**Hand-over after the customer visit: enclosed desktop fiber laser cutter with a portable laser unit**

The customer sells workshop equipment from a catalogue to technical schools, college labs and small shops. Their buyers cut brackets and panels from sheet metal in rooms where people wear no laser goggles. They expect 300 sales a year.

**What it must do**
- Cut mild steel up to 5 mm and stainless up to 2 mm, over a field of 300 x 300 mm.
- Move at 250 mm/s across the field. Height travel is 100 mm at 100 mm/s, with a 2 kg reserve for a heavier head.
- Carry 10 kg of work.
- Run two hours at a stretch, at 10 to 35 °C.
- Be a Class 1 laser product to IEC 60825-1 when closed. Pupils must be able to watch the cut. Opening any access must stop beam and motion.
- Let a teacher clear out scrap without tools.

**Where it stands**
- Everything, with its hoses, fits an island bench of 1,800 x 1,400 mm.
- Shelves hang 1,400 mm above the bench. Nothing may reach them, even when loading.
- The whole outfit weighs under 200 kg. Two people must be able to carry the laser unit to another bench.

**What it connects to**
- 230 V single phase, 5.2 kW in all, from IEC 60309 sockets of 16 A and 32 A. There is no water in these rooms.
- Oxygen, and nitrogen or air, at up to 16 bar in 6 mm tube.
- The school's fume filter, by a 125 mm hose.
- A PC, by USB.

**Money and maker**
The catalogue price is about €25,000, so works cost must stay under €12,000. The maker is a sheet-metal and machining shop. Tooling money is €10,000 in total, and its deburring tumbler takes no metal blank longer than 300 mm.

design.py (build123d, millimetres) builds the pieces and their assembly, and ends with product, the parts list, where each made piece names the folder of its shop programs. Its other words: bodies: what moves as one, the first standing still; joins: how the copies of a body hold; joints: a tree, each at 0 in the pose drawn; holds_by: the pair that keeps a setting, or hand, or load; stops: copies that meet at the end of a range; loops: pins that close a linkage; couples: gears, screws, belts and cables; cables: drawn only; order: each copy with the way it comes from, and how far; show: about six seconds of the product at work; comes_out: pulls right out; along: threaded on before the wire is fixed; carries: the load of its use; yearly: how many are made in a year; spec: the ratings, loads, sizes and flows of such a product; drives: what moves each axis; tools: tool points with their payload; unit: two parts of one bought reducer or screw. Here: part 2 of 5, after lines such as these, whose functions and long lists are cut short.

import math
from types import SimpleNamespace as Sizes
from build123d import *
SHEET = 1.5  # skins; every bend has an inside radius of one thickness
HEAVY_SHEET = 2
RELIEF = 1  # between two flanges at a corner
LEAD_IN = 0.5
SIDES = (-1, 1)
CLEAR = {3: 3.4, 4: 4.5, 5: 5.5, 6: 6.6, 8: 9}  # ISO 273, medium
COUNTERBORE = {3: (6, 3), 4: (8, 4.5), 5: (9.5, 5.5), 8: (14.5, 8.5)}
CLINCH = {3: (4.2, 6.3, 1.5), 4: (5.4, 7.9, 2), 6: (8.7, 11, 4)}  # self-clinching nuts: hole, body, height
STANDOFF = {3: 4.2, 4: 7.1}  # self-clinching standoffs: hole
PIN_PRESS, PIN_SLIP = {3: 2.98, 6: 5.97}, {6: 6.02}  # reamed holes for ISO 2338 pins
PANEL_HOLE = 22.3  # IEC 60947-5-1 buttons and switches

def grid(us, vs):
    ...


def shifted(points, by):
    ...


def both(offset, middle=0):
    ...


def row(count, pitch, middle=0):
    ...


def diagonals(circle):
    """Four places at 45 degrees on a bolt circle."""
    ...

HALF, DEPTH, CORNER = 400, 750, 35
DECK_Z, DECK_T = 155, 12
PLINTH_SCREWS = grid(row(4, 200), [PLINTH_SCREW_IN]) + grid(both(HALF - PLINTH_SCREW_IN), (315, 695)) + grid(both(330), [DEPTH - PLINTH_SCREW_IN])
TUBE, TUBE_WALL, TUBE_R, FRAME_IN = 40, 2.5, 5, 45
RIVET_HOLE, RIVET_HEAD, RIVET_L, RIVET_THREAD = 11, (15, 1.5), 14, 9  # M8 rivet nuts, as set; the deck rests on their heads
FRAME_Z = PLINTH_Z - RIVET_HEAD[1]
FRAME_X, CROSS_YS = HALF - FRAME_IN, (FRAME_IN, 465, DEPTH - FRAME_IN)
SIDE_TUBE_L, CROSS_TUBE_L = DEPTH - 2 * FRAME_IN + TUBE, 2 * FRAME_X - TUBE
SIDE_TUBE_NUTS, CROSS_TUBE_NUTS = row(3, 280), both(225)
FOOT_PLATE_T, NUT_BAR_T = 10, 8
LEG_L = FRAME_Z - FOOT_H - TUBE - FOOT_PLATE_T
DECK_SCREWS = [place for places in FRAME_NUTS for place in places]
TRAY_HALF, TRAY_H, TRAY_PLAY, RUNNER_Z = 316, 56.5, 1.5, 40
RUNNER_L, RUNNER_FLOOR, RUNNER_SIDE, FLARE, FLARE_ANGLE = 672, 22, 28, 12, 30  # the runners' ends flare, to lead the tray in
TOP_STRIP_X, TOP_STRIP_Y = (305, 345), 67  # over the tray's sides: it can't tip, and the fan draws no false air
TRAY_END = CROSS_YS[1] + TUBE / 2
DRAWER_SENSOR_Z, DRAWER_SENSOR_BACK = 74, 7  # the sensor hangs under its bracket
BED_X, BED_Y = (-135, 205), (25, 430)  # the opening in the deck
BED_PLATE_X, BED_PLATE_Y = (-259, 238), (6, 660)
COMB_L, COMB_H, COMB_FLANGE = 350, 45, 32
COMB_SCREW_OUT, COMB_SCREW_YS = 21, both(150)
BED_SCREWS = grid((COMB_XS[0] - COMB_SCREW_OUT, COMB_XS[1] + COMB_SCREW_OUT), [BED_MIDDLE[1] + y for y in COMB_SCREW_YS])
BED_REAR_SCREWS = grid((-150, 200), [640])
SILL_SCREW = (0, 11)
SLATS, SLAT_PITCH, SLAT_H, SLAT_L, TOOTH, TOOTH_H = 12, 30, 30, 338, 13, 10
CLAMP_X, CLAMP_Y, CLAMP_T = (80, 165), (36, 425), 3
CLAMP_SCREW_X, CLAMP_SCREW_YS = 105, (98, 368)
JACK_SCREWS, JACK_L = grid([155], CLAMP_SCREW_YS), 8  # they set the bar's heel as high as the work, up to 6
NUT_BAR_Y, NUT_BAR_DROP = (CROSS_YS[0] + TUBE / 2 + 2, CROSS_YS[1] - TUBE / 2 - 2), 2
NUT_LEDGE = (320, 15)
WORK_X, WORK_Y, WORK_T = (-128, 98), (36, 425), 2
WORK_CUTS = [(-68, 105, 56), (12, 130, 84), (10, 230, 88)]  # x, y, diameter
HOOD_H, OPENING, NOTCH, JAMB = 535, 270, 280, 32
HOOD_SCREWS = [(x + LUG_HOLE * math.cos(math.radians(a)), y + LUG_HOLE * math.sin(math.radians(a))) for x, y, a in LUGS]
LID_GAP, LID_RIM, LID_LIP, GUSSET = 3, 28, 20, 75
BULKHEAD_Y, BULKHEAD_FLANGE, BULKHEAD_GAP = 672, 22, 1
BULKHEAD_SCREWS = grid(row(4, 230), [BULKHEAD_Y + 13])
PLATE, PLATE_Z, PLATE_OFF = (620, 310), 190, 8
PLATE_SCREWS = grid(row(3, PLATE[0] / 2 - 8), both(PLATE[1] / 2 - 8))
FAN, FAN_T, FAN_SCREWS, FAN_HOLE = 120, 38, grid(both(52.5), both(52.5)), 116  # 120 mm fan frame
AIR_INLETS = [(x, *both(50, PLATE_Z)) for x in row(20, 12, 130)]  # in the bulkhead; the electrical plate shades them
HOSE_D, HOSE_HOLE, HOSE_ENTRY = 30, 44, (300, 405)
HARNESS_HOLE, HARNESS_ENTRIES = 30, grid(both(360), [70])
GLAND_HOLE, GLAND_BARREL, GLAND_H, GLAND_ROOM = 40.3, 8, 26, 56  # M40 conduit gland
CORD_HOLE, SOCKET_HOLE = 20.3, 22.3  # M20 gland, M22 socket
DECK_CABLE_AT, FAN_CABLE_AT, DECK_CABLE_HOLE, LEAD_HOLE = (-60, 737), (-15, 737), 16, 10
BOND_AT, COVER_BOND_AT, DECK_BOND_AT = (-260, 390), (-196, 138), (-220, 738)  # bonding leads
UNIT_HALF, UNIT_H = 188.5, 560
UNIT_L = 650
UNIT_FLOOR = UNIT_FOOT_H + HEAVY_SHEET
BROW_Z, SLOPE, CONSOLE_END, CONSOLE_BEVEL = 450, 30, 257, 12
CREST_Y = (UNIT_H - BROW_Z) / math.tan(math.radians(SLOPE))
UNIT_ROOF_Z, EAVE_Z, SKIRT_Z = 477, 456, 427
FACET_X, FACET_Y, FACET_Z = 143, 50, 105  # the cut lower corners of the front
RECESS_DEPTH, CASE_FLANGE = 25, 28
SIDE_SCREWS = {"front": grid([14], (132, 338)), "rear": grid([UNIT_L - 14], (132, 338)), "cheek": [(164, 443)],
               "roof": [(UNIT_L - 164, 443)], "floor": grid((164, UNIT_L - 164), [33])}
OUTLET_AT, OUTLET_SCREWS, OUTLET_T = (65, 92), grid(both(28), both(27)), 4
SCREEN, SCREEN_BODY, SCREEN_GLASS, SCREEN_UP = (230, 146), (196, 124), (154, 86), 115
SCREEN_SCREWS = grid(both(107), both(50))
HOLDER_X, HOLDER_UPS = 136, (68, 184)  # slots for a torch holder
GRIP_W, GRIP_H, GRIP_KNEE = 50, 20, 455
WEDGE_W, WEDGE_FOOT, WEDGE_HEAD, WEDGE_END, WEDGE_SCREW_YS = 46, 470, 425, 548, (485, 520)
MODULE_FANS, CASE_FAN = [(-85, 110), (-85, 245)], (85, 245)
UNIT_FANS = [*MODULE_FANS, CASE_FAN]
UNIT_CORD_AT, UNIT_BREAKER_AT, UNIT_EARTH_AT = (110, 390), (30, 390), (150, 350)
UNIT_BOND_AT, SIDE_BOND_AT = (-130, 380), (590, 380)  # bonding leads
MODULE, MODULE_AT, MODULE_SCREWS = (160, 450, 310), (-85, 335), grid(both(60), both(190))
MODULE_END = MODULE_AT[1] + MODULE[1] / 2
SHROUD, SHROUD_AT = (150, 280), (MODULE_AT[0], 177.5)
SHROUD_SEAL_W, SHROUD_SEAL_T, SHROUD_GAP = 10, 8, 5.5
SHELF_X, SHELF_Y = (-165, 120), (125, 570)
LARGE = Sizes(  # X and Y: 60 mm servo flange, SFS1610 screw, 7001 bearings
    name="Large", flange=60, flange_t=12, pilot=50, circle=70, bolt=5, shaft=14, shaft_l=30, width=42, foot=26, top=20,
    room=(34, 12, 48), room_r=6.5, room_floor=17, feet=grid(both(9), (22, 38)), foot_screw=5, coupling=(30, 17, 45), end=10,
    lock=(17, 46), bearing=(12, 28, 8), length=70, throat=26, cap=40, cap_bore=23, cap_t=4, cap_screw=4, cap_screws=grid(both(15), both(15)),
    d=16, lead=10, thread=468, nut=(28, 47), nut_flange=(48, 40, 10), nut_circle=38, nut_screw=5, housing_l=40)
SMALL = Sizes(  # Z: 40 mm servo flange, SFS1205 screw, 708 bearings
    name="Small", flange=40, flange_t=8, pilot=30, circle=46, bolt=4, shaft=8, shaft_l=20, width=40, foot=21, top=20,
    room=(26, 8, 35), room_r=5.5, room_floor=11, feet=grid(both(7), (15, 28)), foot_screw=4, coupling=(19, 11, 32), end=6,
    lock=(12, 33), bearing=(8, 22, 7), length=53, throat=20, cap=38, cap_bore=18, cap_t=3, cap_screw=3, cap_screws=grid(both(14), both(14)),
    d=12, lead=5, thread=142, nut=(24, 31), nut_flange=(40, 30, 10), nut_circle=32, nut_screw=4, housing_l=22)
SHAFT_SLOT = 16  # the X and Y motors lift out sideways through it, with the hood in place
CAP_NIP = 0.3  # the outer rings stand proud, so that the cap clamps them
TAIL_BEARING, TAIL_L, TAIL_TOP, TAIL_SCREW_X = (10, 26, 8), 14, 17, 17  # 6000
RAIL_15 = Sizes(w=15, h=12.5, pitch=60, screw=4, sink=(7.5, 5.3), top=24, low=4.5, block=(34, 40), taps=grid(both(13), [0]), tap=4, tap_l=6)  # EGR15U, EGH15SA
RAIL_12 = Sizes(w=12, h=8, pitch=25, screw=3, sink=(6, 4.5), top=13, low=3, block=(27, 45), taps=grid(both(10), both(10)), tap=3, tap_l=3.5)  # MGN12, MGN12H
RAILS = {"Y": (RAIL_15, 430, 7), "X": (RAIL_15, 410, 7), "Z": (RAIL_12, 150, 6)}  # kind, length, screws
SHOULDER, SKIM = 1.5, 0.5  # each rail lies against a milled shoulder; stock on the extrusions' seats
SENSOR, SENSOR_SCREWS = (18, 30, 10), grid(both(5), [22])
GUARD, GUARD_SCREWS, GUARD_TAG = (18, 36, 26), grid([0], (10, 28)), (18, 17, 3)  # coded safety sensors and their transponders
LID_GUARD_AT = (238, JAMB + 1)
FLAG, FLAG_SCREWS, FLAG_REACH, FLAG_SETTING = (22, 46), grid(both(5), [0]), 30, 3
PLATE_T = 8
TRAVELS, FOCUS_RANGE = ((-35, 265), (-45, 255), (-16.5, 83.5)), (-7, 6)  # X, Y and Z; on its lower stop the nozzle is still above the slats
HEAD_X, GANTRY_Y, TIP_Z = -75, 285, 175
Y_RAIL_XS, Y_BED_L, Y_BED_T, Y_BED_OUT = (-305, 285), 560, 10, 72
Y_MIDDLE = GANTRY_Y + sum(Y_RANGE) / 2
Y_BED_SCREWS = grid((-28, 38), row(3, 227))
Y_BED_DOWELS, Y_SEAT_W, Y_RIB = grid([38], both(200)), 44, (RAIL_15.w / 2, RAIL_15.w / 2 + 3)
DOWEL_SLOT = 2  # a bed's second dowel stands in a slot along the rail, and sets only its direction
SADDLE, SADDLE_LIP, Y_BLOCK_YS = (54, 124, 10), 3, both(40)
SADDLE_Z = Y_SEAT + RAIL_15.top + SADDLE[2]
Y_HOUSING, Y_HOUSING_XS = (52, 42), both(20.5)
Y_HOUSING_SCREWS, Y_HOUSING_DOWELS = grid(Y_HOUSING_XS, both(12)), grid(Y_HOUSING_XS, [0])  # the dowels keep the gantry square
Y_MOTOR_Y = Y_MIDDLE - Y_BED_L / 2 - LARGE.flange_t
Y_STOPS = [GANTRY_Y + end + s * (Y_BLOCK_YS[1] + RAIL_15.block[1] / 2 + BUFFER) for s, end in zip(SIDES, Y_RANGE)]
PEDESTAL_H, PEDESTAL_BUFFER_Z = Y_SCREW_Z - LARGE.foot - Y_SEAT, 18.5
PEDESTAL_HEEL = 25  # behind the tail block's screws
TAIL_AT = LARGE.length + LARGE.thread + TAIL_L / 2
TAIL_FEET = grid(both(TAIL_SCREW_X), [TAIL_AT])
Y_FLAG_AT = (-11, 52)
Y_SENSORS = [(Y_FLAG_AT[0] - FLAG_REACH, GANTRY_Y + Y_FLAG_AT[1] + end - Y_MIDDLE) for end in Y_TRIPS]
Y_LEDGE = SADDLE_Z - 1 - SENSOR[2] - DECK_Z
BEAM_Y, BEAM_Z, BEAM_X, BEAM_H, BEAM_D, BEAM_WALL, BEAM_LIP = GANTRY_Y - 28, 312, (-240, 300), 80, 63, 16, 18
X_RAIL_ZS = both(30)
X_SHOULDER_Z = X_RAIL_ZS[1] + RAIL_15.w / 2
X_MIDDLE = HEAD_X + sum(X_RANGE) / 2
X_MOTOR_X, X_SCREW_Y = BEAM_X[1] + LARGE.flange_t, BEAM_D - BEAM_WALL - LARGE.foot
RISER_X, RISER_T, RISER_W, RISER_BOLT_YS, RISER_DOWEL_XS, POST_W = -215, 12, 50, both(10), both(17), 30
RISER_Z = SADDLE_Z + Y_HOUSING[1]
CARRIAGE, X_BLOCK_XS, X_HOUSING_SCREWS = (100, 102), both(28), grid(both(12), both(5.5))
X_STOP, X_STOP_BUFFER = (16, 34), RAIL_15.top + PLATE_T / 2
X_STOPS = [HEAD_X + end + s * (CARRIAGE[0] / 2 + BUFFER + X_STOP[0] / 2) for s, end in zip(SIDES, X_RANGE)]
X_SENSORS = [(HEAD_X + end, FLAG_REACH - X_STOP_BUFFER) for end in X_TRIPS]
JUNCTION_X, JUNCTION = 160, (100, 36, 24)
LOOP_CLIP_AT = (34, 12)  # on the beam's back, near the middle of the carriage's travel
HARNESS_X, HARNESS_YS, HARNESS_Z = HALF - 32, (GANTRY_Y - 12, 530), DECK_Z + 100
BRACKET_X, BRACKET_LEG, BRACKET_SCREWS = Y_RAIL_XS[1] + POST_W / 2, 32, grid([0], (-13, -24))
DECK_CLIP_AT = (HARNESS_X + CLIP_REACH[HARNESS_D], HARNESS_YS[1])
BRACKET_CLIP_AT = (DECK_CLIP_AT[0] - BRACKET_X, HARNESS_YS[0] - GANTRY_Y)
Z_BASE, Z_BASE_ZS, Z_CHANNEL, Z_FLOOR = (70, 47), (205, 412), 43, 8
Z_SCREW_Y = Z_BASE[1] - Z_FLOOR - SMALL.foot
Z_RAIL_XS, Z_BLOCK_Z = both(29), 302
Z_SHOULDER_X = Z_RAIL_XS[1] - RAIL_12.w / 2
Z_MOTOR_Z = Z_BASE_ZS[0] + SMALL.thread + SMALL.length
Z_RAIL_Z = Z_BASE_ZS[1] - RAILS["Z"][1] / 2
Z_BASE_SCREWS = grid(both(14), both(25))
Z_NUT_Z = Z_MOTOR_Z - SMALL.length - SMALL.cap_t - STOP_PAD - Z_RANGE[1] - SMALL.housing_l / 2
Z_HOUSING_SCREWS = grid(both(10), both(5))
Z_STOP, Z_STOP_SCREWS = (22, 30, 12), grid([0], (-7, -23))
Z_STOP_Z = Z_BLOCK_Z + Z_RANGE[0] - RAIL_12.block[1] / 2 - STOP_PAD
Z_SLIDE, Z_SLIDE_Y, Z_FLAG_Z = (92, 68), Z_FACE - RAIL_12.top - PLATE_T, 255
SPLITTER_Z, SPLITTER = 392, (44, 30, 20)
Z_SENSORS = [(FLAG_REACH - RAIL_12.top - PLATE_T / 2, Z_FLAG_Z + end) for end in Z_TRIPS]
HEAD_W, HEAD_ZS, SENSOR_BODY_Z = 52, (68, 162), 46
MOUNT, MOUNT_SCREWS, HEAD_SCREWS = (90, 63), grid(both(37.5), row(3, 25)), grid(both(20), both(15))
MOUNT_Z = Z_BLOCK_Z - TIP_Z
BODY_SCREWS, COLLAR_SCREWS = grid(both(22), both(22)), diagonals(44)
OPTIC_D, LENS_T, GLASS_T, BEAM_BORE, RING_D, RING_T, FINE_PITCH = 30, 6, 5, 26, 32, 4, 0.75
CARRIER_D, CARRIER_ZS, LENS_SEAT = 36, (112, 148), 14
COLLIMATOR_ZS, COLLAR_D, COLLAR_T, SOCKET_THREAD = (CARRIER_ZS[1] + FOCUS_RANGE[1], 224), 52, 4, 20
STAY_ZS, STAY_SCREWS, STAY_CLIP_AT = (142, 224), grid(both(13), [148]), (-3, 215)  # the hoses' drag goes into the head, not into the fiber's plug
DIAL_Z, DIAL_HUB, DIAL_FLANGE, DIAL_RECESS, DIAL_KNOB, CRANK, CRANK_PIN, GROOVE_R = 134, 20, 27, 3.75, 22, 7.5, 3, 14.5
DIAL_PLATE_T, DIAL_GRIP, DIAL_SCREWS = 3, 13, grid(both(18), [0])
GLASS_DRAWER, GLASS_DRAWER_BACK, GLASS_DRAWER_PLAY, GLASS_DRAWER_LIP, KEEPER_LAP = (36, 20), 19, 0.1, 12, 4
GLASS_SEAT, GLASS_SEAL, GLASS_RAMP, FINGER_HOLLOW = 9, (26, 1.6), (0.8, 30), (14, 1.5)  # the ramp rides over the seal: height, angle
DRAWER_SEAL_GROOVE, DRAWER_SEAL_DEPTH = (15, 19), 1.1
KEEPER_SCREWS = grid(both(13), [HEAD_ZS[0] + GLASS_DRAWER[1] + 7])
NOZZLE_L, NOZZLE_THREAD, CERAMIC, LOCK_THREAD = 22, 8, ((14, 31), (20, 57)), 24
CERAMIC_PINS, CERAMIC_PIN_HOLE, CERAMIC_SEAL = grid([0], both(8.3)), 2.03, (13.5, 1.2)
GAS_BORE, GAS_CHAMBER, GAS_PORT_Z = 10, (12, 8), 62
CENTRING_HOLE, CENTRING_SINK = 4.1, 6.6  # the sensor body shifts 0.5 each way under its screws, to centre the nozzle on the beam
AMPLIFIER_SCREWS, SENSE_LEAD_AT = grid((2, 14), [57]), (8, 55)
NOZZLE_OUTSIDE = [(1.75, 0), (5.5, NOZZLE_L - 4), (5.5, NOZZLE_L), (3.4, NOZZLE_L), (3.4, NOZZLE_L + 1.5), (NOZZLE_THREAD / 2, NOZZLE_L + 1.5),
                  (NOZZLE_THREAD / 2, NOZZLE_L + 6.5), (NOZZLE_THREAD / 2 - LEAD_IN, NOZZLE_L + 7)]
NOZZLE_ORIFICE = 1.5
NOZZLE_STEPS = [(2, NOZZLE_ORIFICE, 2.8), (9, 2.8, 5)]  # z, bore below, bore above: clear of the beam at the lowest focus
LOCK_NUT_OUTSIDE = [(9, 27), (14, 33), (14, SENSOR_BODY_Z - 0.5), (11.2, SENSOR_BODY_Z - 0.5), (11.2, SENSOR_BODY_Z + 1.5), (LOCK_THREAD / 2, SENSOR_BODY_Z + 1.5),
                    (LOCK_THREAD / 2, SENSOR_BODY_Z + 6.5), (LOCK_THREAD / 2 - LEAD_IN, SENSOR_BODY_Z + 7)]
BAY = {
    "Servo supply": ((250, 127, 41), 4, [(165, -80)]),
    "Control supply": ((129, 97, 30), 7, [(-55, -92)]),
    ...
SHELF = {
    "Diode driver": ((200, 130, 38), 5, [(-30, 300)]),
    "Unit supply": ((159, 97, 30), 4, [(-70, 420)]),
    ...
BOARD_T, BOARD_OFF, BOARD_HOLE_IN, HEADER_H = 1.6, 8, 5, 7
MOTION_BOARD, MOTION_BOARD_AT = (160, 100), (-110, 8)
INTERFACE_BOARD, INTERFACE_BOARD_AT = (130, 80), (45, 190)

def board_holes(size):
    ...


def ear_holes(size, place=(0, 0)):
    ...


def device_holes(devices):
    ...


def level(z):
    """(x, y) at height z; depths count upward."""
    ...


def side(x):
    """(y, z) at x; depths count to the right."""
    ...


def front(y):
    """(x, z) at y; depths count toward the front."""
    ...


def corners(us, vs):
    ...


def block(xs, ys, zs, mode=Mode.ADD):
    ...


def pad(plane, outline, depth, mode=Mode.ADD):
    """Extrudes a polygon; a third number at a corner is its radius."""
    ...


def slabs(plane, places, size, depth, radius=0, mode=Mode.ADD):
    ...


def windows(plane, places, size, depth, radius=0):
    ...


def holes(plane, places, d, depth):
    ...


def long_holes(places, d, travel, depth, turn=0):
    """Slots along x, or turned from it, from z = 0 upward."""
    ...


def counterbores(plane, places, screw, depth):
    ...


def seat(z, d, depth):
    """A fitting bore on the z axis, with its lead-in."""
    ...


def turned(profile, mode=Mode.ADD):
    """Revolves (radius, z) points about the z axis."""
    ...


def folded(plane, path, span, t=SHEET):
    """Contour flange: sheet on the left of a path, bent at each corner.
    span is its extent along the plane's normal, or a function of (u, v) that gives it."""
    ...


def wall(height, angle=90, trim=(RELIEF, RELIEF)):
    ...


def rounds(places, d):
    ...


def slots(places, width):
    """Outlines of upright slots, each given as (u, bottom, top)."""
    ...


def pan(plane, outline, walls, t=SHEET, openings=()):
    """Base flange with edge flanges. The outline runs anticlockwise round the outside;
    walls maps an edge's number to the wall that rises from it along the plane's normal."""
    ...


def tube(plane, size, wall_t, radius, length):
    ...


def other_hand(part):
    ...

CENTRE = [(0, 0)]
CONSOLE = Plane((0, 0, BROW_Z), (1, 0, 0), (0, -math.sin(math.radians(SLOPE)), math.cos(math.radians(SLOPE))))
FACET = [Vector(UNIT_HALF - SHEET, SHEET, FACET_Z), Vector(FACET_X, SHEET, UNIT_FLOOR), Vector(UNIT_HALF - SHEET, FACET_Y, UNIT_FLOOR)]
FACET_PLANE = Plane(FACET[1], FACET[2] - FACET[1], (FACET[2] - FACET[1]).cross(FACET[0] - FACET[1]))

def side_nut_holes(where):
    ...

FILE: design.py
def make_unit_corner():
    with BuildPart() as facet:
        pad(level(0), [tuple(FACET_PLANE.to_local_coords(p))[:2] for p in FACET], SHEET)
    return facet.part


def make_console():
    with BuildPart() as console:
        crown, inside = UNIT_HALF - CONSOLE_BEVEL, UNIT_HALF - SHEET
        folded(side(0), [(CONSOLE_END, EAVE_Z), (CONSOLE_END, UNIT_H), (CREST_Y, UNIT_H), (0, BROW_Z)], both(crown))
        back = [(inside, EAVE_Z), (inside, UNIT_H - CONSOLE_BEVEL - SHEET), (crown, UNIT_H - 2 * SHEET)]
        pad(front(CONSOLE_END), back + [(-x, z) for x, z in back[::-1]], SHEET)
        windows(CONSOLE, [(0, SCREEN_UP)], (SCREEN_BODY[0] + 2, SCREEN_BODY[1] + 2), -SHEET, 1)
        holes(CONSOLE, shifted(SCREEN_SCREWS, (0, SCREEN_UP)), CLEAR[3], -SHEET)
        windows(CONSOLE, grid([HOLDER_X], HOLDER_UPS), (12, 24), -SHEET, 3)
        holes(CONSOLE, grid([HOLDER_X], [v for up in HOLDER_UPS for v in both(20, up)]), CLEAR[5], -SHEET)
    return console.part


def make_console_cheek_left():
    with BuildPart() as cheek:
        slope, top = math.radians(SLOPE), UNIT_H - CONSOLE_BEVEL
        brow = BROW_Z - CONSOLE_BEVEL / math.cos(slope)
        outline = [(SHEET, SKIRT_Z), (CONSOLE_END, SKIRT_Z), (CONSOLE_END, top), ((top - brow) / math.tan(slope), top), (SHEET, brow + SHEET * math.tan(slope))]
        bevel = (CONSOLE_BEVEL - SHEET / 2) * math.sqrt(2)
        pan(side(-UNIT_HALF), outline, {2: wall(bevel, 45, (0, 0.5)), 3: wall(bevel, 45, (0.5, 8))})
        side_nut_holes("cheek")
    return cheek.part


def make_console_cheek_right():
    return other_hand(make_console_cheek_left())


def make_unit_roof():
    with BuildPart() as roof:
        crown = UNIT_HALF - (UNIT_ROOF_Z - EAVE_Z)
        right = [(UNIT_HALF, SKIRT_Z), (UNIT_HALF, EAVE_Z), (crown, UNIT_ROOF_Z)]
        folded(front(0), right + [(-x, z) for x, z in right[::-1]], (SHEET - UNIT_L, -CONSOLE_END))
        side_nut_holes("roof")
        holes(level(UNIT_ROOF_Z), grid([0], WEDGE_SCREW_YS), CLEAR[4], -SHEET)
    return roof.part


def make_unit_rear():
    with BuildPart() as rear:
        right = [(UNIT_HALF, UNIT_FLOOR), (UNIT_HALF, EAVE_Z), (UNIT_HALF - (UNIT_ROOF_Z - EAVE_Z), UNIT_ROOF_Z)]
        trim = (0, EAVE_Z + 3.5 - SKIRT_Z)
        guards = [(x + across, *both(math.sqrt((FAN_HOLE / 2) ** 2 - across ** 2), z)) for x, z in UNIT_FANS for across in row(15, 7.5)]
        openings = (slots(guards, 6) + rounds([p for fan in UNIT_FANS for p in shifted(FAN_SCREWS, fan)], CLEAR[4])
                    + rounds([UNIT_CORD_AT], CORD_HOLE) + rounds([UNIT_BREAKER_AT], PANEL_HOLE) + rounds([UNIT_EARTH_AT, UNIT_BOND_AT], 5))
        pan(front(UNIT_L), right + [(-x, z) for x, z in right[::-1]], {0: wall(CASE_FLANGE, trim=trim), 4: wall(CASE_FLANGE, trim=trim[::-1])}, openings=openings)
        side_nut_holes("rear")
    return rear.part


def make_unit_side():
    with BuildPart() as panel:
        top, back = EAVE_Z - 1, UNIT_L - 2
        brow = top - CASE_FLANGE * math.tan(math.radians(SLOPE))
        pad(side(0), [(2, brow, 4), (2, FACET_Z, 20), (FACET_Y, UNIT_FLOOR, 4), (back, UNIT_FLOOR, 4), (back, brow, 4),
                      (back - CASE_FLANGE, top, 4), (2 + CASE_FLANGE, top, 4)], SHEET)
        holes(side(0), [p for places in SIDE_SCREWS.values() for p in places], CLEAR[4], SHEET)
        holes(side(0), [SIDE_BOND_AT], 5, SHEET)
    return panel.part


def make_outlet_plate():
    with BuildPart() as plate:
        slabs(level(0), CENTRE, (72, 70), OUTLET_T, 6)
        holes(level(0), CENTRE, GLAND_HOLE, OUTLET_T)
        holes(level(0), OUTLET_SCREWS, CLEAR[4], OUTLET_T)
    return plate.part


GRIP_MITRE = SLOPE / 2
GRIP_L = GRIP_KNEE - GRIP_H / 2 * math.tan(math.radians(GRIP_MITRE)) - CONSOLE_END
GRIP_LEG_L = (UNIT_H - GRIP_H / 2 - UNIT_ROOF_Z) / math.sin(math.radians(SLOPE))


def grip_tube(length, start, end):
    """Handle tube along y; its ends lean by the angles start and end."""
    lean = [GRIP_H * math.tan(math.radians(a)) for a in (start, end)]
    with BuildPart() as grip:
        tube(front(-2 * GRIP_H), (GRIP_W, GRIP_H), SHEET, 2 * SHEET, -length - 4 * GRIP_H)
        pad(side(-GRIP_W), [(-lean[0], -GRIP_H), (length - lean[1], -GRIP_H), (length + lean[1], GRIP_H), (lean[0], GRIP_H)], 2 * GRIP_W, Mode.INTERSECT)
    return grip.part


def make_handle_tube():
    return grip_tube(GRIP_L, 0, GRIP_MITRE)


def make_handle_leg():
    return grip_tube(GRIP_LEG_L, -GRIP_MITRE, 90 - SLOPE)


def make_handle_wedge():
    with BuildPart() as wedge:
        high, knee = UNIT_H - GRIP_H - UNIT_ROOF_Z - 0.5, GRIP_KNEE - GRIP_H * math.tan(math.radians(GRIP_MITRE))
        tail = high - (WEDGE_END - knee) * math.tan(math.radians(SLOPE))
        pad(side(-WEDGE_W / 2), [(WEDGE_FOOT, 0), (WEDGE_END, 0), (WEDGE_END, tail), (knee, high), (WEDGE_HEAD, high, 1)], WEDGE_W)
        holes(level(0), grid([0], WEDGE_SCREW_YS), 4, 14)
    return wedge.part


# ---------------------------------------------------------------- base frame, deck and bed


def frame_tube(length, nuts):
    with BuildPart() as member:
        tube(side(-length / 2), (TUBE, TUBE), TUBE_WALL, TUBE_R, length)
        if nuts:
            holes(level(TUBE / 2), grid(nuts, [0]), RIVET_HOLE, -TUBE_WALL)
    return member.part


def make_side_tube():
    return frame_tube(SIDE_TUBE_L, SIDE_TUBE_NUTS)


def make_cross_tube():
    return frame_tube(CROSS_TUBE_L, CROSS_TUBE_NUTS)


def make_leg():
    return frame_tube(LEG_L, ())


def make_foot_plate():
    with BuildPart() as plate:
        slabs(level(0), CENTRE, (TUBE, TUBE), FOOT_PLATE_T, TUBE_R)
        Hole(10 / 2)
    return plate.part


def make_runner():
    with BuildPart() as runner:
        step, half, bend = FRAME_X - TUBE / 2 - TRAY_HALF - TRAY_PLAY - SHEET, RUNNER_L / 2, 2 * SHEET + RELIEF
        folded(front(0), [(-step - RUNNER_FLOOR, 0), (-step, 0), (-step, RUNNER_SIDE), (0, RUNNER_SIDE), (0, 52)], both(half))
        reach, drop = (FLARE * part(math.radians(FLARE_ANGLE)) for part in (math.cos, math.sin))
        for s in SIDES:
            tab = [(s * (half - FLARE), 0), (s * (half + bend), 0), (s * (half + bend + reach), drop)][::s]
            folded(side(0), [(y, -out) for y, out in tab], (-step - RUNNER_FLOOR, -step - bend))
            folded(level(0), [(out - step, y) for y, out in tab], (bend, RUNNER_SIDE - bend))
    return runner.part


def make_top_strip():
    with BuildPart() as strip:
        slabs(level(0), [(0, (TOP_STRIP_Y + TRAY_END) / 2)], (TOP_STRIP_X[1] - TOP_STRIP_X[0], TRAY_END - TOP_STRIP_Y), -HEAVY_SHEET, 3)
    return strip.part


def make_nut_bar_ledge():
    """With the clamp's screws out, the nut bar lies on two of these."""
    with BuildPart() as ledge:
        slabs(level(0), CENTRE, NUT_LEDGE, -HEAVY_SHEET, 2)
    return ledge.part


def make_chute_side():
    with BuildPart() as chute:
        folded(front(0), [(-16, 0), (0, 16), (0, TUBE - 2 * TUBE_R + 2)], both((CROSS_YS[1] - CROSS_YS[0] - TUBE) / 2))
    return chute.part


def make_drawer_stop():
    with BuildPart() as stop:
        folded(side(0), [(0, FRAME_Z - TUBE_R - 4 - DRAWER_SENSOR_Z), (0, -HEAVY_SHEET), (DRAWER_SENSOR_BACK + GUARD[1] + 2, -HEAVY_SHEET)], both(30), HEAVY_SHEET)
        holes(level(0), shifted(GUARD_SCREWS, (0, DRAWER_SENSOR_BACK)), CLINCH[3][0], -HEAVY_SHEET)
    return stop.part


Y_BED_TAPS, DECK_DOWELS = [[(x + s * u, Y_MIDDLE + v) for x, s in zip(Y_RAIL_XS, (1, -1)) for u, v in places] for places in (Y_BED_SCREWS, Y_BED_DOWELS)]
DECK_TAPS = {5: Y_BED_TAPS + BED_SCREWS + BED_REAR_SCREWS + PLINTH_SCREWS + BULKHEAD_SCREWS + HOOD_SCREWS + [DECK_BOND_AT],
             4: [DECK_CLIP_AT], 3: shifted(GUARD_SCREWS, LID_GUARD_AT) + [SILL_SCREW]}


def make_deck():
    with BuildPart() as deck:
        top = level(0)
        pad(top, corners(both(HALF), (0, DEPTH)), -DECK_T)
        chamfer(deck.edges().filter_by(Axis.Z), CORNER)
        pad(top, [(x, y, 10) for x, y in corners(BED_X, BED_Y)], -DECK_T, Mode.SUBTRACT)
        counterbores(top, DECK_SCREWS, 8, -DECK_T)
        for size, places in DECK_TAPS.items():
            holes(top, places, size, -DECK_T)
        holes(top, DECK_DOWELS, PIN_PRESS[6], -DECK_T)
        holes(top, [DECK_CABLE_AT, FAN_CABLE_AT], DECK_CABLE_HOLE, -DECK_T)
    return deck.part


def make_bed_plate():
    with BuildPart() as plate:
        pad(level(0), [(x, y, 3) for x, y in corners(BED_PLATE_X, BED_PLATE_Y)], HEAVY_SHEET)
        pad(level(0), [(x, y, 3) for x, y in corners(both(OPENING - RELIEF / 2), (BED_PLATE_Y[0], LID_RIM))], HEAVY_SHEET)  # sill under the lid's seal
        pad(level(0), [(x, y, 3) for x, y in corners(both(GUARD[0] / 2 + 2, LID_GUARD_AT[0]), (BED_PLATE_Y[0], LID_GUARD_AT[1] + GUARD[1] + 2))], HEAVY_SHEET)
        holes(level(0), DECK_TAPS[3], CLEAR[3], HEAVY_SHEET)
        pad(level(0), [(x, y, 10) for x, y in corners(BED_X, BED_Y)], HEAVY_SHEET, Mode.SUBTRACT)
        holes(level(0), BED_SCREWS + BED_REAR_SCREWS, CLEAR[5], HEAVY_SHEET)
    return plate.part


def make_comb():
    """The slats drop into its slots, which run through the bend."""
    with BuildPart() as comb:
        folded(front(0), [(COMB_FLANGE, HEAVY_SHEET), (-HEAVY_SHEET, HEAVY_SHEET), (-HEAVY_SHEET, -COMB_H)], both(COMB_L / 2), HEAVY_SHEET)
        windows(level(HEAVY_SHEET), grid([1], row(SLATS, SLAT_PITCH)), (10, HEAVY_SHEET + 0.3), -SLAT_H - HEAVY_SHEET)
        holes(level(0), grid([COMB_SCREW_OUT], COMB_SCREW_YS), CLEAR[5], HEAVY_SHEET)
    return comb.part


def make_slat():
    with BuildPart() as slat:
        teeth = [p for x in row(SLAT_L // TOOTH, TOOTH) for p in ((x - 0.75, 0), (x + 0.75, 0), (x + TOOTH / 2, -TOOTH_H))]
        pad(front(HEAVY_SHEET / 2), [(SLAT_L / 2, -SLAT_H), (-SLAT_L / 2, -SLAT_H), (-SLAT_L / 2, -TOOTH_H), *teeth], HEAVY_SHEET)
    return slat.part


def make_clamp_bar():
    with BuildPart() as bar:
        pad(level(0), [(x, y, 3) for x, y in corners(CLAMP_X, CLAMP_Y)], CLAMP_T)
        holes(level(0), grid([CLAMP_SCREW_X], CLAMP_SCREW_YS), CLEAR[6], CLAMP_T)
        holes(level(0), JACK_SCREWS, 5, CLAMP_T)
    return bar.part


def make_clamp_heel():
    """It lies on the slats, located by the clamp's screws; the jack screws stand on it."""
    with BuildPart() as heel:
        pad(level(0), [(x, y, 3) for x, y in corners((WORK_X[1] + RELIEF, CLAMP_X[1]), CLAMP_Y)], -WORK_T)
        holes(level(0), grid([CLAMP_SCREW_X], CLAMP_SCREW_YS), CLEAR[6], -WORK_T)
    return heel.part


def make_clamp_nut_bar():
    with BuildPart() as bar:
        pad(level(0), [(x, y, 3) for x, y in corners(both(12, CLAMP_SCREW_X), NUT_BAR_Y)], -NUT_BAR_T)
        holes(level(0), grid([CLAMP_SCREW_X], CLAMP_SCREW_YS), 6, -NUT_BAR_T)
    return bar.part


def make_work_sheet():
    with BuildPart() as work:
        pad(level(0), corners(WORK_X, WORK_Y), WORK_T)
        for x, y, d in WORK_CUTS:
            holes(level(0), [(x, y)], d, WORK_T)
    return work.part


# ---------------------------------------------------------------- screw drives, in two sizes


def make_drive_housing(k):
    """Motor flange, coupling room and bearing seat in one piece."""
    with BuildPart() as housing:
        face = k.length - CAP_NIP
        block(both(k.width / 2), (-k.foot, k.top), (0, face))
        slabs(level(0), CENTRE, (k.flange, k.flange), k.flange_t)
        wide, start, end = k.room
        windows(front(k.top), [(0, (start + end) / 2)], (wide, end - start), k.top + k.room_floor, k.room_r)
        seat(0, k.pilot, 4)
        seat(face, k.bearing[1], CAP_NIP - 2 * k.bearing[2])
        holes(level(0), CENTRE, k.coupling[0] + 2, k.coupling[1] + 4)
        holes(level(0), CENTRE, k.throat, k.length)
        holes(level(0), diagonals(k.circle), k.bolt, 12)
        holes(level(face), k.cap_screws, k.cap_screw, -3 * k.cap_screw)
        counterbores(front(-k.room_floor), k.feet, k.foot_screw, k.foot)
    return housing.part


def make_bearing_cap(k):
    with BuildPart() as cap:
        slabs(level(0), CENTRE, (k.cap, k.cap), k.cap_t, 3)
        holes(level(0), CENTRE, k.cap_bore, k.cap_t)
        holes(level(0), k.cap_screws, CLEAR[k.cap_screw], k.cap_t)
    return cap.part


def make_large_drive_housing():
    blank = make_drive_housing(LARGE)
    with BuildPart() as housing:
        add(blank)
        block(both(SHAFT_SLOT / 2), (0, LARGE.flange), (0, LARGE.flange_t), Mode.SUBTRACT)
    return housing.part


def make_small_drive_housing():
    return make_drive_housing(SMALL)


def make_large_bearing_cap():
    return make_bearing_cap(LARGE)


def make_small_bearing_cap():
    return make_bearing_cap(SMALL)


def make_tail_block():
    with BuildPart() as tail:
        block(both(LARGE.width / 2), (-LARGE.foot, TAIL_TOP), (0, TAIL_L))
        seat(0, TAIL_BEARING[1], TAIL_BEARING[2] + 2)
        holes(level(0), CENTRE, 20, TAIL_L)
        holes(front(TAIL_TOP), grid(both(TAIL_SCREW_X), [TAIL_L / 2]), CLEAR[4], TAIL_TOP + LARGE.foot)
    return tail.part


def nut_seat(k):
    seat(k.housing_l / 2, k.nut[0], -k.housing_l)
    holes(level(k.housing_l / 2), diagonals(k.nut_circle), k.nut_screw, -14)


def make_y_nut_housing():
    with BuildPart() as housing:
        Box(*Y_HOUSING, LARGE.housing_l)
        nut_seat(LARGE)
        holes(front(Y_HOUSING[1] / 2), Y_HOUSING_SCREWS, CLEAR[5], Y_HOUSING[1])
        holes(front(Y_HOUSING[1] / 2), Y_HOUSING_DOWELS, PIN_SLIP[6], Y_HOUSING[1])
    return housing.part


def make_x_nut_housing():
    with BuildPart() as housing:
        reach = X_SCREW_Y + RAIL_15.top
        right = [(20.5, -23), (20.5, 15), (11, 24.5, 7), (11, reach)]
        pad(level(-LARGE.housing_l / 2), right + [(-p[0], *p[1:]) for p in right[::-1]], LARGE.housing_l)
        nut_seat(LARGE)
        holes(front(reach), [(z, x) for x, z in X_HOUSING_SCREWS], 4, 13)
    return housing.part


def make_z_nut_housing():
    with BuildPart() as housing:
        reach = Z_SCREW_Y + RAIL_12.top
        block(both(20), (-17, reach), both(SMALL.housing_l / 2))
        nut_seat(SMALL)
        holes(front(reach), Z_HOUSING_SCREWS, 4, 13)
    return housing.part


# ---------------------------------------------------------------- Y axis


def y_bed_section(stock=0):
    """Rail seat between a spatter wall and a hollow ledge for the sensors."""
    seat_z, rib, half = Y_BED_T + stock, Y_BED_T + SHOULDER + stock, Y_SEAT_W / 2
    raised = [(half, Y_BED_T), (half, seat_z), (Y_RIB[1] + stock, seat_z), (Y_RIB[1] + stock, rib), (Y_RIB[0] - stock, rib), (Y_RIB[0] - stock, seat_z),
              (-half, seat_z), (-half, Y_BED_T)] if stock else []
    outline = [(-Y_BED_OUT, -stock), (45, -stock), (45, Y_BED_T), (31, Y_BED_T), (31, 31), (25, 31), (25, Y_BED_T), *raised, (-36, Y_BED_T), (-36, Y_LEDGE), (-Y_BED_OUT, Y_LEDGE)]
    return outline, [corners((-67, -41), (6, Y_LEDGE - 6))]


def make_y_bed():
    with BuildPart() as bed:
        outline, voids = y_bed_section()
        pad(front(Y_BED_L / 2), outline, Y_BED_L)
        pad(front(Y_BED_L / 2), voids[0], Y_BED_L, Mode.SUBTRACT)
        floor, motor = level(Y_BED_T), (0, Y_MOTOR_Y - Y_MIDDLE)
        block(Y_RIB, both(RAILS["Y"][1] / 2), (Y_BED_T, Y_BED_T + SHOULDER))
        holes(floor, Y_BED_SCREWS, CLEAR[5], -Y_BED_T)
        holes(floor, Y_BED_DOWELS[:1], PIN_SLIP[6], -Y_BED_T)
        long_holes(Y_BED_DOWELS[1:], PIN_SLIP[6], DOWEL_SLOT, Y_BED_T, 90)
        holes(floor, rail_holes("Y") + shifted(TAIL_FEET, motor), 4, -Y_BED_T)
        holes(floor, shifted(LARGE.feet, motor), 5, -Y_BED_T)
        holes(level(Y_LEDGE), [(x - v, y + u) for x, y in Y_SENSORS for u, v in SENSOR_SCREWS], 3, -6)
    return bed.part


def rail_holes(axis):
    kind, _, count = RAILS[axis]
    return grid([0], row(count, kind.pitch))


def make_front_pedestal():
    with BuildPart() as pedestal:
        face = Y_STOPS[0] - Y_MOTOR_Y
        block(both(LARGE.width / 2), (LARGE.flange_t, face), (0, PEDESTAL_H))
        holes(level(0), LARGE.feet, CLEAR[5], PEDESTAL_H)
        holes(front(face), [(0, PEDESTAL_BUFFER_Z)], 4, 13)
    return pedestal.part


def make_rear_pedestal():
    with BuildPart() as pedestal:
        face = Y_STOPS[1] - Y_MOTOR_Y
        block(both(LARGE.width / 2), (face, TAIL_AT + PEDESTAL_HEEL), (0, PEDESTAL_H))
        holes(level(0), TAIL_FEET, CLEAR[4], PEDESTAL_H)
        holes(front(face), [(0, PEDESTAL_BUFFER_Z)], 4, -13)
    return pedestal.part


SADDLE_SCREWS = [p for y in Y_BLOCK_YS for p in shifted(RAIL_15.taps, (0, y))]


def saddle_plate():
    slabs(level(0), CENTRE, SADDLE[:2], -SADDLE[2], 2)
    counterbores(level(0), SADDLE_SCREWS, 4, -SADDLE[2])


def make_drive_saddle():
    """Its lip lies against the reference sides of the two blocks."""
    with BuildPart() as saddle:
        top, t = level(0), SADDLE[2]
        saddle_plate()
        slabs(level(-t), CENTRE, SADDLE[:2], -SADDLE_LIP, 2)
        block((-RAIL_15.block[0] / 2, SADDLE[0]), both(SADDLE[1]), (-t, -t - SADDLE_LIP), Mode.SUBTRACT)
        holes(top, Y_HOUSING_SCREWS, 5, -t - SADDLE_LIP)
        holes(top, Y_HOUSING_DOWELS, PIN_SLIP[6], -t - SADDLE_LIP)
        holes(top, shifted([(v, u) for u, v in FLAG_SCREWS], Y_FLAG_AT), 3, -t)
    return saddle.part


def make_saddle():
    with BuildPart() as saddle:
        saddle_plate()
        holes(level(0), grid([0], RISER_BOLT_YS), CLEAR[8], -SADDLE[2])
    return saddle.part


def make_left_riser():
    with BuildPart() as riser:
        high, half, middle = BEAM_Z - BEAM_H / 2 - RISER_Z, LARGE.housing_l / 2, RISER_X - Y_RAIL_XS[0]
        block((-Y_HOUSING[0] / 2, middle), both(half), (0, RISER_T))
        block(both(RISER_W / 2, middle), both(half), (0, high))
        holes(level(0), Y_HOUSING_SCREWS, CLEAR[5], RISER_T)
        holes(level(0), Y_HOUSING_DOWELS, PIN_PRESS[6], RISER_T)
        holes(level(0), grid([middle], RISER_BOLT_YS), CLEAR[8], high)
        holes(level(0), shifted(grid(RISER_DOWEL_XS, [0]), (middle, 0)), PIN_SLIP[6], high)
    return riser.part


def make_right_post():
    with BuildPart() as post:
        slabs(level(0), CENTRE, (POST_W, LARGE.housing_l), BEAM_Z - BEAM_H / 2 - SADDLE_Z)
        with Locations(*grid([0], RISER_BOLT_YS)):
            Hole(CLEAR[8] / 2)
        holes(side(POST_W / 2), shifted(BRACKET_SCREWS, (0, HARNESS_Z - SADDLE_Z)), 4, -13)
    return post.part


def make_harness_bracket():
    with BuildPart() as bracket:
        folded(front(0), [(BRACKET_CLIP_AT[0] + 9, 0), (0, 0), (0, -BRACKET_LEG)], both(LARGE.housing_l / 2), HEAVY_SHEET)
        holes(level(0), [BRACKET_CLIP_AT], CLINCH[4][0], -HEAVY_SHEET)
        holes(side(0), BRACKET_SCREWS, CLEAR[4], HEAVY_SHEET)
    return bracket.part


def make_sensor_flag():
    with BuildPart() as flag:
        slabs(level(0), [(0, FLAG[1] / 2 - PLATE_T / 2)], FLAG, SHEET, 2)
        long_holes(FLAG_SCREWS, CLEAR[3], FLAG_SETTING, SHEET)
    return flag.part


# ---------------------------------------------------------------- X axis


def beam_section(stock=0):
    """A channel whose lips carry the rails; seats, shoulders, floor and underside are milled."""
    half, inside, floor = BEAM_H / 2, BEAM_H / 2 - BEAM_LIP, BEAM_D - BEAM_WALL
    lip = [(-SHOULDER - stock, X_SHOULDER_Z - stock), (-stock, X_SHOULDER_Z - stock), (-stock, inside), (floor - stock, inside)]
    outline = [*corners((-SHOULDER - stock, BEAM_D), (-half - stock, half)), *lip, *[(y, -z) for y, z in lip[::-1]]]
    return outline, [corners((floor + 1, BEAM_D - 5), both(5, s * (inside + 8))) for s in SIDES]

def make_beam():
    with BuildPart() as beam:
        outline, voids = beam_section()
        pad(side(BEAM_X[0]), outline, BEAM_X[1] - BEAM_X[0])
        for void in voids:
            pad(side(BEAM_X[0]), void, BEAM_X[1] - BEAM_X[0], Mode.SUBTRACT)
        holes(front(0), grid([X_MIDDLE + v for _, v in rail_holes("X")] + X_STOPS, X_RAIL_ZS), 4, -14)
        holes(front(BEAM_D), [(X_MOTOR_X - v, u) for u, v in LARGE.feet], 5, BEAM_WALL)
        holes(front(BEAM_D), [(X_MOTOR_X - v, u) for u, v in TAIL_FEET] + ear_holes(JUNCTION, (JUNCTION_X, 0)) + [LOOP_CLIP_AT], 4, BEAM_WALL)
        under = GANTRY_Y - BEAM_Y
        holes(level(-BEAM_H / 2), grid((RISER_X, Y_RAIL_XS[1]), [under + y for y in RISER_BOLT_YS]), 8, BEAM_LIP)
        holes(level(-BEAM_H / 2), shifted(grid(RISER_DOWEL_XS, [0]), (RISER_X, under)), PIN_PRESS[6], BEAM_LIP)
        holes(level(BEAM_H / 2), [p for at in X_SENSORS for p in shifted(SENSOR_SCREWS, at)], 3, -10)
    return beam.part


def make_x_stop():
    with BuildPart() as stop:
        block(both(X_STOP[0] / 2), (-X_STOP[1], 0), both(X_SHOULDER_Z - LEAD_IN))
        counterbores(front(-X_STOP[1]), grid([0], X_RAIL_ZS), 4, -X_STOP[1])
        holes(side(-X_STOP[0] / 2), [(-X_STOP_BUFFER, 0)], 4, X_STOP[0])
    return stop.part


CARRIAGE_SCREWS = [(x + v, z + u) for x, z in grid(X_BLOCK_XS, X_RAIL_ZS) for u, v in RAIL_15.taps]


def make_carriage_plate():
    with BuildPart() as plate:
        slabs(front(0), CENTRE, CARRIAGE, -PLATE_T, 2)
        counterbores(front(0), CARRIAGE_SCREWS + X_HOUSING_SCREWS, 4, -PLATE_T)
        holes(front(0), Z_BASE_SCREWS, 4, -PLATE_T)
        holes(level(CARRIAGE[1] / 2), shifted(FLAG_SCREWS, (0, PLATE_T / 2)), 3, -10)
    return plate.part


# ---------------------------------------------------------------- Z axis


def z_base_section(stock=0):
    """A channel whose lips carry the rails; seats, shoulders, floor and back are milled."""
    half, inside, rib = Z_BASE[0] / 2, Z_CHANNEL / 2, -SHOULDER - stock
    right = [(inside, Z_BASE[1] - Z_FLOOR - stock), (inside, rib), (Z_SHOULDER_X + stock, rib), (Z_SHOULDER_X + stock, -stock), (half, -stock), (half, Z_BASE[1] + stock)]
    return right + [(-x, y) for x, y in right[::-1]]


def make_z_base():
    with BuildPart() as base:
        pad(level(Z_BASE_ZS[0]), z_base_section(), Z_BASE_ZS[1] - Z_BASE_ZS[0])
        rails = [p for x in Z_RAIL_XS for p in shifted(rail_holes("Z"), (x, Z_RAIL_Z))]
        holes(front(0), rails, 3, -11)
        holes(front(0), shifted(Z_STOP_SCREWS, (Z_RAIL_XS[0], Z_STOP_Z)), 4, -13)
        floor = front(Z_BASE[1] - Z_FLOOR)
        counterbores(floor, shifted(Z_BASE_SCREWS, (0, BEAM_Z)), 4, -Z_FLOOR)
        holes(floor, [(u, Z_MOTOR_Z - v) for u, v in SMALL.feet], 4, -Z_FLOOR)
        holes(front(Z_BASE[1]), ear_holes(SPLITTER, (0, SPLITTER_Z)), 4, 13)
        holes(side(Z_BASE[0] / 2), [(y + v, z + u) for y, z in Z_SENSORS for u, v in SENSOR_SCREWS], 3, -10)
    return base.part


def make_z_stop():
    with BuildPart() as stop:
        block((RAIL_12.w / 2 - Z_STOP[0], RAIL_12.w / 2), (-Z_STOP[1], 0), (0, Z_STOP[2]))
        counterbores(level(Z_STOP[2]), Z_STOP_SCREWS, 4, -Z_STOP[2])
    return stop.part


Z_SLIDE_SCREWS = [p for x in Z_RAIL_XS for p in shifted(RAIL_12.taps, (x, 0))]


def make_z_slide():
    with BuildPart() as slide:
        nut, flag = Z_NUT_Z - Z_BLOCK_Z, Z_FLAG_Z - Z_BLOCK_Z
        right = [(22, nut - SMALL.housing_l / 2), (Z_SLIDE[0] / 2, flag - FLAG[0] / 2 - 2), (Z_SLIDE[0] / 2, Z_SLIDE[1] / 2)]
        pad(front(0), [(x, z, 2) for x, z in right] + [(-x, z, 2) for x, z in right[::-1]], -PLATE_T)
        counterbores(front(0), Z_SLIDE_SCREWS, 3, -PLATE_T)
        counterbores(front(0), shifted(Z_HOUSING_SCREWS, (0, nut)), 4, -PLATE_T)
        holes(front(0), MOUNT_SCREWS, 5, -PLATE_T)
        holes(side(Z_SLIDE[0] / 2), [(PLATE_T / 2, flag + u) for u, _ in FLAG_SCREWS], 3, -10)
    return slide.part


# ---------------------------------------------------------------- cutting head


def make_head_mount():
    with BuildPart() as mount:
        slabs(front(0), CENTRE, MOUNT, -PLATE_T, 5)
        holes(front(0), MOUNT_SCREWS, CLEAR[5], -PLATE_T)
        counterbores(front(PLATE_T), HEAD_SCREWS, 4, PLATE_T)
    return mount.part


def make_head_body():
    with BuildPart() as body:
        low, high = HEAD_ZS
        face, half = front(-HEAD_W / 2), GLASS_DRAWER[0] / 2
        slabs(level(low), CENTRE, (HEAD_W, HEAD_W), high - low)
        seat(high, CARRIER_D, CARRIER_ZS[0] + FOCUS_RANGE[0] - high)
        holes(level(high), CENTRE, BEAM_BORE, low - high)
        pad(level(low), [(-half, -HEAD_W), (half, -HEAD_W), (half, GLASS_DRAWER_BACK, 6.5), (-half, GLASS_DRAWER_BACK, 6.5)], GLASS_DRAWER[1], Mode.SUBTRACT)
        holes(face, [(0, DIAL_Z)], DIAL_HUB, -HEAD_W / 4)
        holes(face, [(0, DIAL_Z)], DIAL_FLANGE, -DIAL_RECESS)
        holes(face, shifted(DIAL_SCREWS, (0, DIAL_Z)) + KEEPER_SCREWS, 3, -9)
        holes(front(HEAD_W / 2), shifted(HEAD_SCREWS, (0, MOUNT_Z)), 4, 13)
        holes(side(HEAD_W / 2), STAY_SCREWS, 3, -8)
        holes(level(high), COLLAR_SCREWS, 3, -10)
        holes(level(low), BODY_SCREWS, 3, 12)
    return body.part


def make_sensor_body(groove=True):
    with BuildPart() as body:
        seat_z, high = CERAMIC[1][1], HEAD_ZS[0] - SENSOR_BODY_Z
        slabs(level(SENSOR_BODY_Z), CENTRE, (HEAD_W, HEAD_W), high)
        holes(level(SENSOR_BODY_Z), CENTRE, LOCK_THREAD, seat_z - SENSOR_BODY_Z)
        holes(level(SENSOR_BODY_Z), CENTRE, GAS_BORE, high)
        holes(level(HEAD_ZS[0]), CENTRE, GAS_CHAMBER[0], -GAS_CHAMBER[1])
        holes(level(seat_z), CENTRE, *CERAMIC_SEAL)
        holes(level(seat_z), CERAMIC_PINS, CERAMIC_PIN_HOLE, 6)
        holes(level(SENSOR_BODY_Z), BODY_SCREWS, CENTRING_HOLE, high)
        holes(level(SENSOR_BODY_Z), BODY_SCREWS, CENTRING_SINK, COUNTERBORE[3][1])
        holes(side(-HEAD_W / 2), [(0, GAS_PORT_Z)], 5, 9)
        holes(side(-HEAD_W / 2), [(0, GAS_PORT_Z)], CLEAR[3], HEAD_W / 2)
        holes(side(HEAD_W / 2), AMPLIFIER_SCREWS, 3, -10)
        holes(side(HEAD_W / 2), [SENSE_LEAD_AT], 2.5, -HEAD_W / 2)
        if groove:
            turned(corners([d / 2 for d in DRAWER_SEAL_GROOVE], (HEAD_ZS[0] - DRAWER_SEAL_DEPTH, HEAD_ZS[0])), Mode.SUBTRACT)
    return body.part


def make_glass_drawer(ramp=True):
    """A cartridge: the glass lies on its O-ring under a threaded ring. Seal and gas press it up against the roof of its slot."""
    with BuildPart() as drawer:
        half, high, back = (size - GLASS_DRAWER_PLAY for size in (GLASS_DRAWER[0] / 2, GLASS_DRAWER[1], GLASS_DRAWER_BACK))
        nose, (hollow, deep) = -HEAD_W / 2 - GLASS_DRAWER_LIP, FINGER_HOLLOW
        pad(level(0), [(-half, nose, 1), (half, nose, 1), (half, back, 7), (-half, back, 7)], high)
        holes(level(0), grid(both(half + hollow / 2 - deep), [nose + GLASS_DRAWER_LIP / 2]), hollow, high)
        block(both(HEAD_W), (nose, -HEAD_W / 2), (high - KEEPER_LAP, high), Mode.SUBTRACT)
        seat(0, GAS_CHAMBER[0], high)
        holes(level(GLASS_SEAT), CENTRE, GLASS_SEAL[0], -GLASS_SEAL[1])
        holes(level(GLASS_SEAT), CENTRE, OPTIC_D + 0.5, high)
        holes(level(GLASS_SEAT + GLASS_T / 2), CENTRE, RING_D, high)
        if ramp:
            rise, angle = GLASS_RAMP
            pad(side(-half), [(back - rise / math.tan(math.radians(angle)), 0), (back, 0), (back, rise)], 2 * half, Mode.SUBTRACT)
    return drawer.part


def make_hose_stay():
    with BuildPart() as stay:
        face = side(HEAD_W / 2)
        pad(face, [(y, z, 3) for y, z in corners(both(19), STAY_ZS)], HEAVY_SHEET)
        holes(face, STAY_SCREWS, CLEAR[3], HEAVY_SHEET)
        holes(face, [STAY_CLIP_AT], CLINCH[4][0], HEAVY_SHEET)
    return stay.part


def make_drawer_keeper():
    with BuildPart() as keeper:
        low = HEAD_ZS[0] + GLASS_DRAWER[1] - KEEPER_LAP + 0.3
        pad(front(0), [(x, z, 2) for x, z in corners(both(22), (low, KEEPER_SCREWS[0][1] + 6))], DIAL_PLATE_T)
        holes(front(0), KEEPER_SCREWS, CLEAR[3], DIAL_PLATE_T)
    return keeper.part


def focus_ticks():
    """A tick for each millimetre of focus, as a line from and to."""
    angles = [math.asin(mm / CRANK) for mm in range(FOCUS_RANGE[0], FOCUS_RANGE[1] + 1)]
    return [[(r * math.cos(a), r * math.sin(a)) for r in (DIAL_KNOB / 2 + 1.2, DIAL_KNOB / 2 + 3.6)] for a in angles]


def make_dial_plate(ticks=True):
    with BuildPart() as plate:
        pad(level(0), [(-23, -31, 2), (23, -31, 2), (23, 24, 22), (-23, 24, 22)], DIAL_PLATE_T)
        holes(level(0), CENTRE, DIAL_KNOB + 0.4, DIAL_PLATE_T)
        holes(level(0), DIAL_SCREWS, CLEAR[3], DIAL_PLATE_T)
        if ticks:
            with BuildSketch(level(DIAL_PLATE_T)):
                for a, b in focus_ticks():
                    with Locations((Vector(a) + Vector(b)) / 2):
                        Rectangle(math.dist(a, b), 0.2, rotation=math.degrees(math.atan2(b[1], b[0])))
            extrude(amount=-0.3, mode=Mode.SUBTRACT)
    return plate.part


def dial_outside():
    """z counts forward from the head's front face."""
    inner, hub, flange, knob = CARRIER_D / 2 + 0.3 - HEAD_W / 2, DIAL_HUB / 2 - 0.03, DIAL_FLANGE / 2 - 0.1, DIAL_KNOB / 2 - 0.1
    return [(hub - 0.3, inner), (hub, inner + 0.3), (hub, -DIAL_RECESS), (flange, -DIAL_RECESS), (flange, 2 - DIAL_RECESS),
            (knob, 2 - DIAL_RECESS), (knob, DIAL_PLATE_T + DIAL_GRIP - 1), (knob - 1, DIAL_PLATE_T + DIAL_GRIP)]


def make_focus_dial():
    with BuildPart() as dial:
        outside = dial_outside()
        turned([(0, outside[0][1]), *outside, (0, outside[-1][1])])
        with Locations((CRANK, 0)):
            Hole(PIN_PRESS[CRANK_PIN] / 2)
    return dial.part


def lens_cell(z):
    """Thread for the retaining ring and seat for a lens, from z upward."""
    step = z + LENS_SEAT - LENS_T / 2
    return [(RING_D / 2, z), (RING_D / 2, step), (OPTIC_D / 2 + 0.1, step), (OPTIC_D / 2 + 0.1, z + LENS_SEAT), (BEAM_BORE / 2, z + LENS_SEAT)]


def carrier_profiles():
    (low, high), r = CARRIER_ZS, CARRIER_D / 2 - 0.03
    return [(r - LEAD_IN, low), (r, low + LEAD_IN), (r, high - LEAD_IN), (r - LEAD_IN, high)], lens_cell(low) + [(BEAM_BORE / 2, high)]


CARRIER_GROOVE = both(CRANK_PIN / 2 + 0.03, DIAL_Z)


def make_lens_carrier():
    with BuildPart() as carrier:
        outside, inside = carrier_profiles()
        turned(outside + inside[::-1])
        turned(corners((GROOVE_R, CARRIER_D), CARRIER_GROOVE), Mode.SUBTRACT)
    return carrier.part


def collimator_profiles():
    (low, high), r, collar = COLLIMATOR_ZS, CARRIER_D / 2, HEAD_ZS[1]
    outside = [(r - 0.02 - LEAD_IN, low), (r - 0.02, low + LEAD_IN), (r - 0.02, collar), (COLLAR_D / 2, collar), (COLLAR_D / 2, collar + COLLAR_T),
               (r, collar + COLLAR_T), (r, high - 3), (r - 3, high)]
    return outside, lens_cell(low) + [(BEAM_BORE / 2, high - 12), (SOCKET_THREAD / 2, high - 12), (SOCKET_THREAD / 2, high)]


def make_collimator_tube():
    with BuildPart() as barrel:
        outside, inside = collimator_profiles()
        turned(outside + inside[::-1])
        holes(level(HEAD_ZS[1]), COLLAR_SCREWS, CLEAR[3], COLLAR_T)
    return barrel.part


def lock_nut_inside():
    (nose, shoulder), (collar, _) = CERAMIC
    return [(nose / 2 + 0.2, LOCK_NUT_OUTSIDE[0][1]), (nose / 2 + 0.2, shoulder), (collar / 2 + 0.2, shoulder), (collar / 2 + 0.2, LOCK_NUT_OUTSIDE[-1][1])]


def make_ceramic_nut():
    with BuildPart() as nut:
        turned(LOCK_NUT_OUTSIDE + lock_nut_inside()[::-1])
    return nut.part


def make_nozzle():
    with BuildPart() as nozzle:
        point = math.tan(math.radians(118 / 2))
        steps = [p for z, small, large in NOZZLE_STEPS for p in ((small / 2, z), (large / 2, z + (large - small) / 2 / point))]
        turned(NOZZLE_OUTSIDE + [(steps[-1][0], NOZZLE_OUTSIDE[-1][1]), *steps[::-1], (NOZZLE_ORIFICE / 2, 0)])
    return nozzle.part


# ---------------------------------------------------------------- electrical bay and shelf


def make_bulkhead():
    with BuildPart() as bulkhead:
        half, face = HALF - SHEET - BULKHEAD_GAP, front(0)
        walls = {0: wall(BULKHEAD_FLANGE, trim=(30, 30)), 1: wall(BULKHEAD_FLANGE, trim=(30, RELIEF)), 2: wall(BULKHEAD_FLANGE), 3: wall(BULKHEAD_FLANGE, trim=(RELIEF, 30))}
        pan(Plane((0, 0, 0), (-1, 0, 0), (0, 1, 0)), corners(both(half), (0, HOOD_H - SHEET - BULKHEAD_GAP)), walls,
            openings=slots([(-x, low, high) for x, low, high in AIR_INLETS], 6))
        holes(level(0), shifted(BULKHEAD_SCREWS, (0, -BULKHEAD_Y)), CLEAR[6], SHEET)
        holes(face, shifted(PLATE_SCREWS, (0, PLATE_Z)), STANDOFF[4], -SHEET)
        for places, d in (([HOSE_ENTRY], HOSE_HOLE), (HARNESS_ENTRIES, HARNESS_HOLE)):
            holes(face, places, d, -SHEET)
    return bulkhead.part


def make_electrical_plate():
    with BuildPart() as plate:
        slabs(level(0), CENTRE, PLATE, -HEAVY_SHEET, 4)
        holes(level(0), PLATE_SCREWS, CLEAR[4], -HEAVY_SHEET)
        holes(level(0), device_holes(BAY), CLINCH[4][0], -HEAVY_SHEET)
        holes(level(0), shifted(board_holes(MOTION_BOARD), MOTION_BOARD_AT), STANDOFF[3], -HEAVY_SHEET)
    return plate.part


def make_shelf():
    with BuildPart() as shelf:
        pan(level(-HEAVY_SHEET), corners(SHELF_X, SHELF_Y), {0: wall(16, trim=(0, 0)), 2: wall(16, trim=(0, 0))}, HEAVY_SHEET)
        holes(level(0), shifted(MODULE_SCREWS, MODULE_AT), CLEAR[5], -HEAVY_SHEET)
        holes(level(0), device_holes(SHELF), CLINCH[4][0], -HEAVY_SHEET)
        holes(level(0), shifted(board_holes(INTERFACE_BOARD), INTERFACE_BOARD_AT), STANDOFF[3], -HEAVY_SHEET)
    return shelf.part


SHROUD_Y = UNIT_L - SHEET - FAN_T
MODULE_FAN_SCREWS = [p for fan in MODULE_FANS for p in shifted(FAN_SCREWS, fan)]


def make_fan_shroud():
    """From the module's fins to its two fans: all the air that they draw has passed the heat sink."""
    with BuildPart() as shroud:
        outline = corners(*(both(size / 2, middle) for size, middle in zip(SHROUD, SHROUD_AT)))
        pan(front(SHROUD_Y), outline, {k: wall(SHROUD_Y - MODULE_END - SHROUD_GAP, trim=(0, 0)) for k in range(4)},
            openings=rounds(MODULE_FANS, FAN_HOLE) + rounds(MODULE_FAN_SCREWS, CLEAR[4]))
    return shroud.part


def make_shroud_seal():
    with BuildPart() as seal:
        slabs(level(0), CENTRE, [size + SHROUD_SEAL_W - 2 * SHEET for size in SHROUD], SHROUD_SEAL_T, 3)
        windows(level(0), CENTRE, [size - SHROUD_SEAL_W - 2 * SHEET for size in SHROUD], SHROUD_SEAL_T, 3)
    return seal.part


def bare_board(size):
    with BuildPart() as board:
        slabs(level(0), CENTRE, size, BOARD_T)
        holes(level(0), board_holes(size), 3.2, BOARD_T)
    return board.part


def make_motion_board():
    return bare_board(MOTION_BOARD)
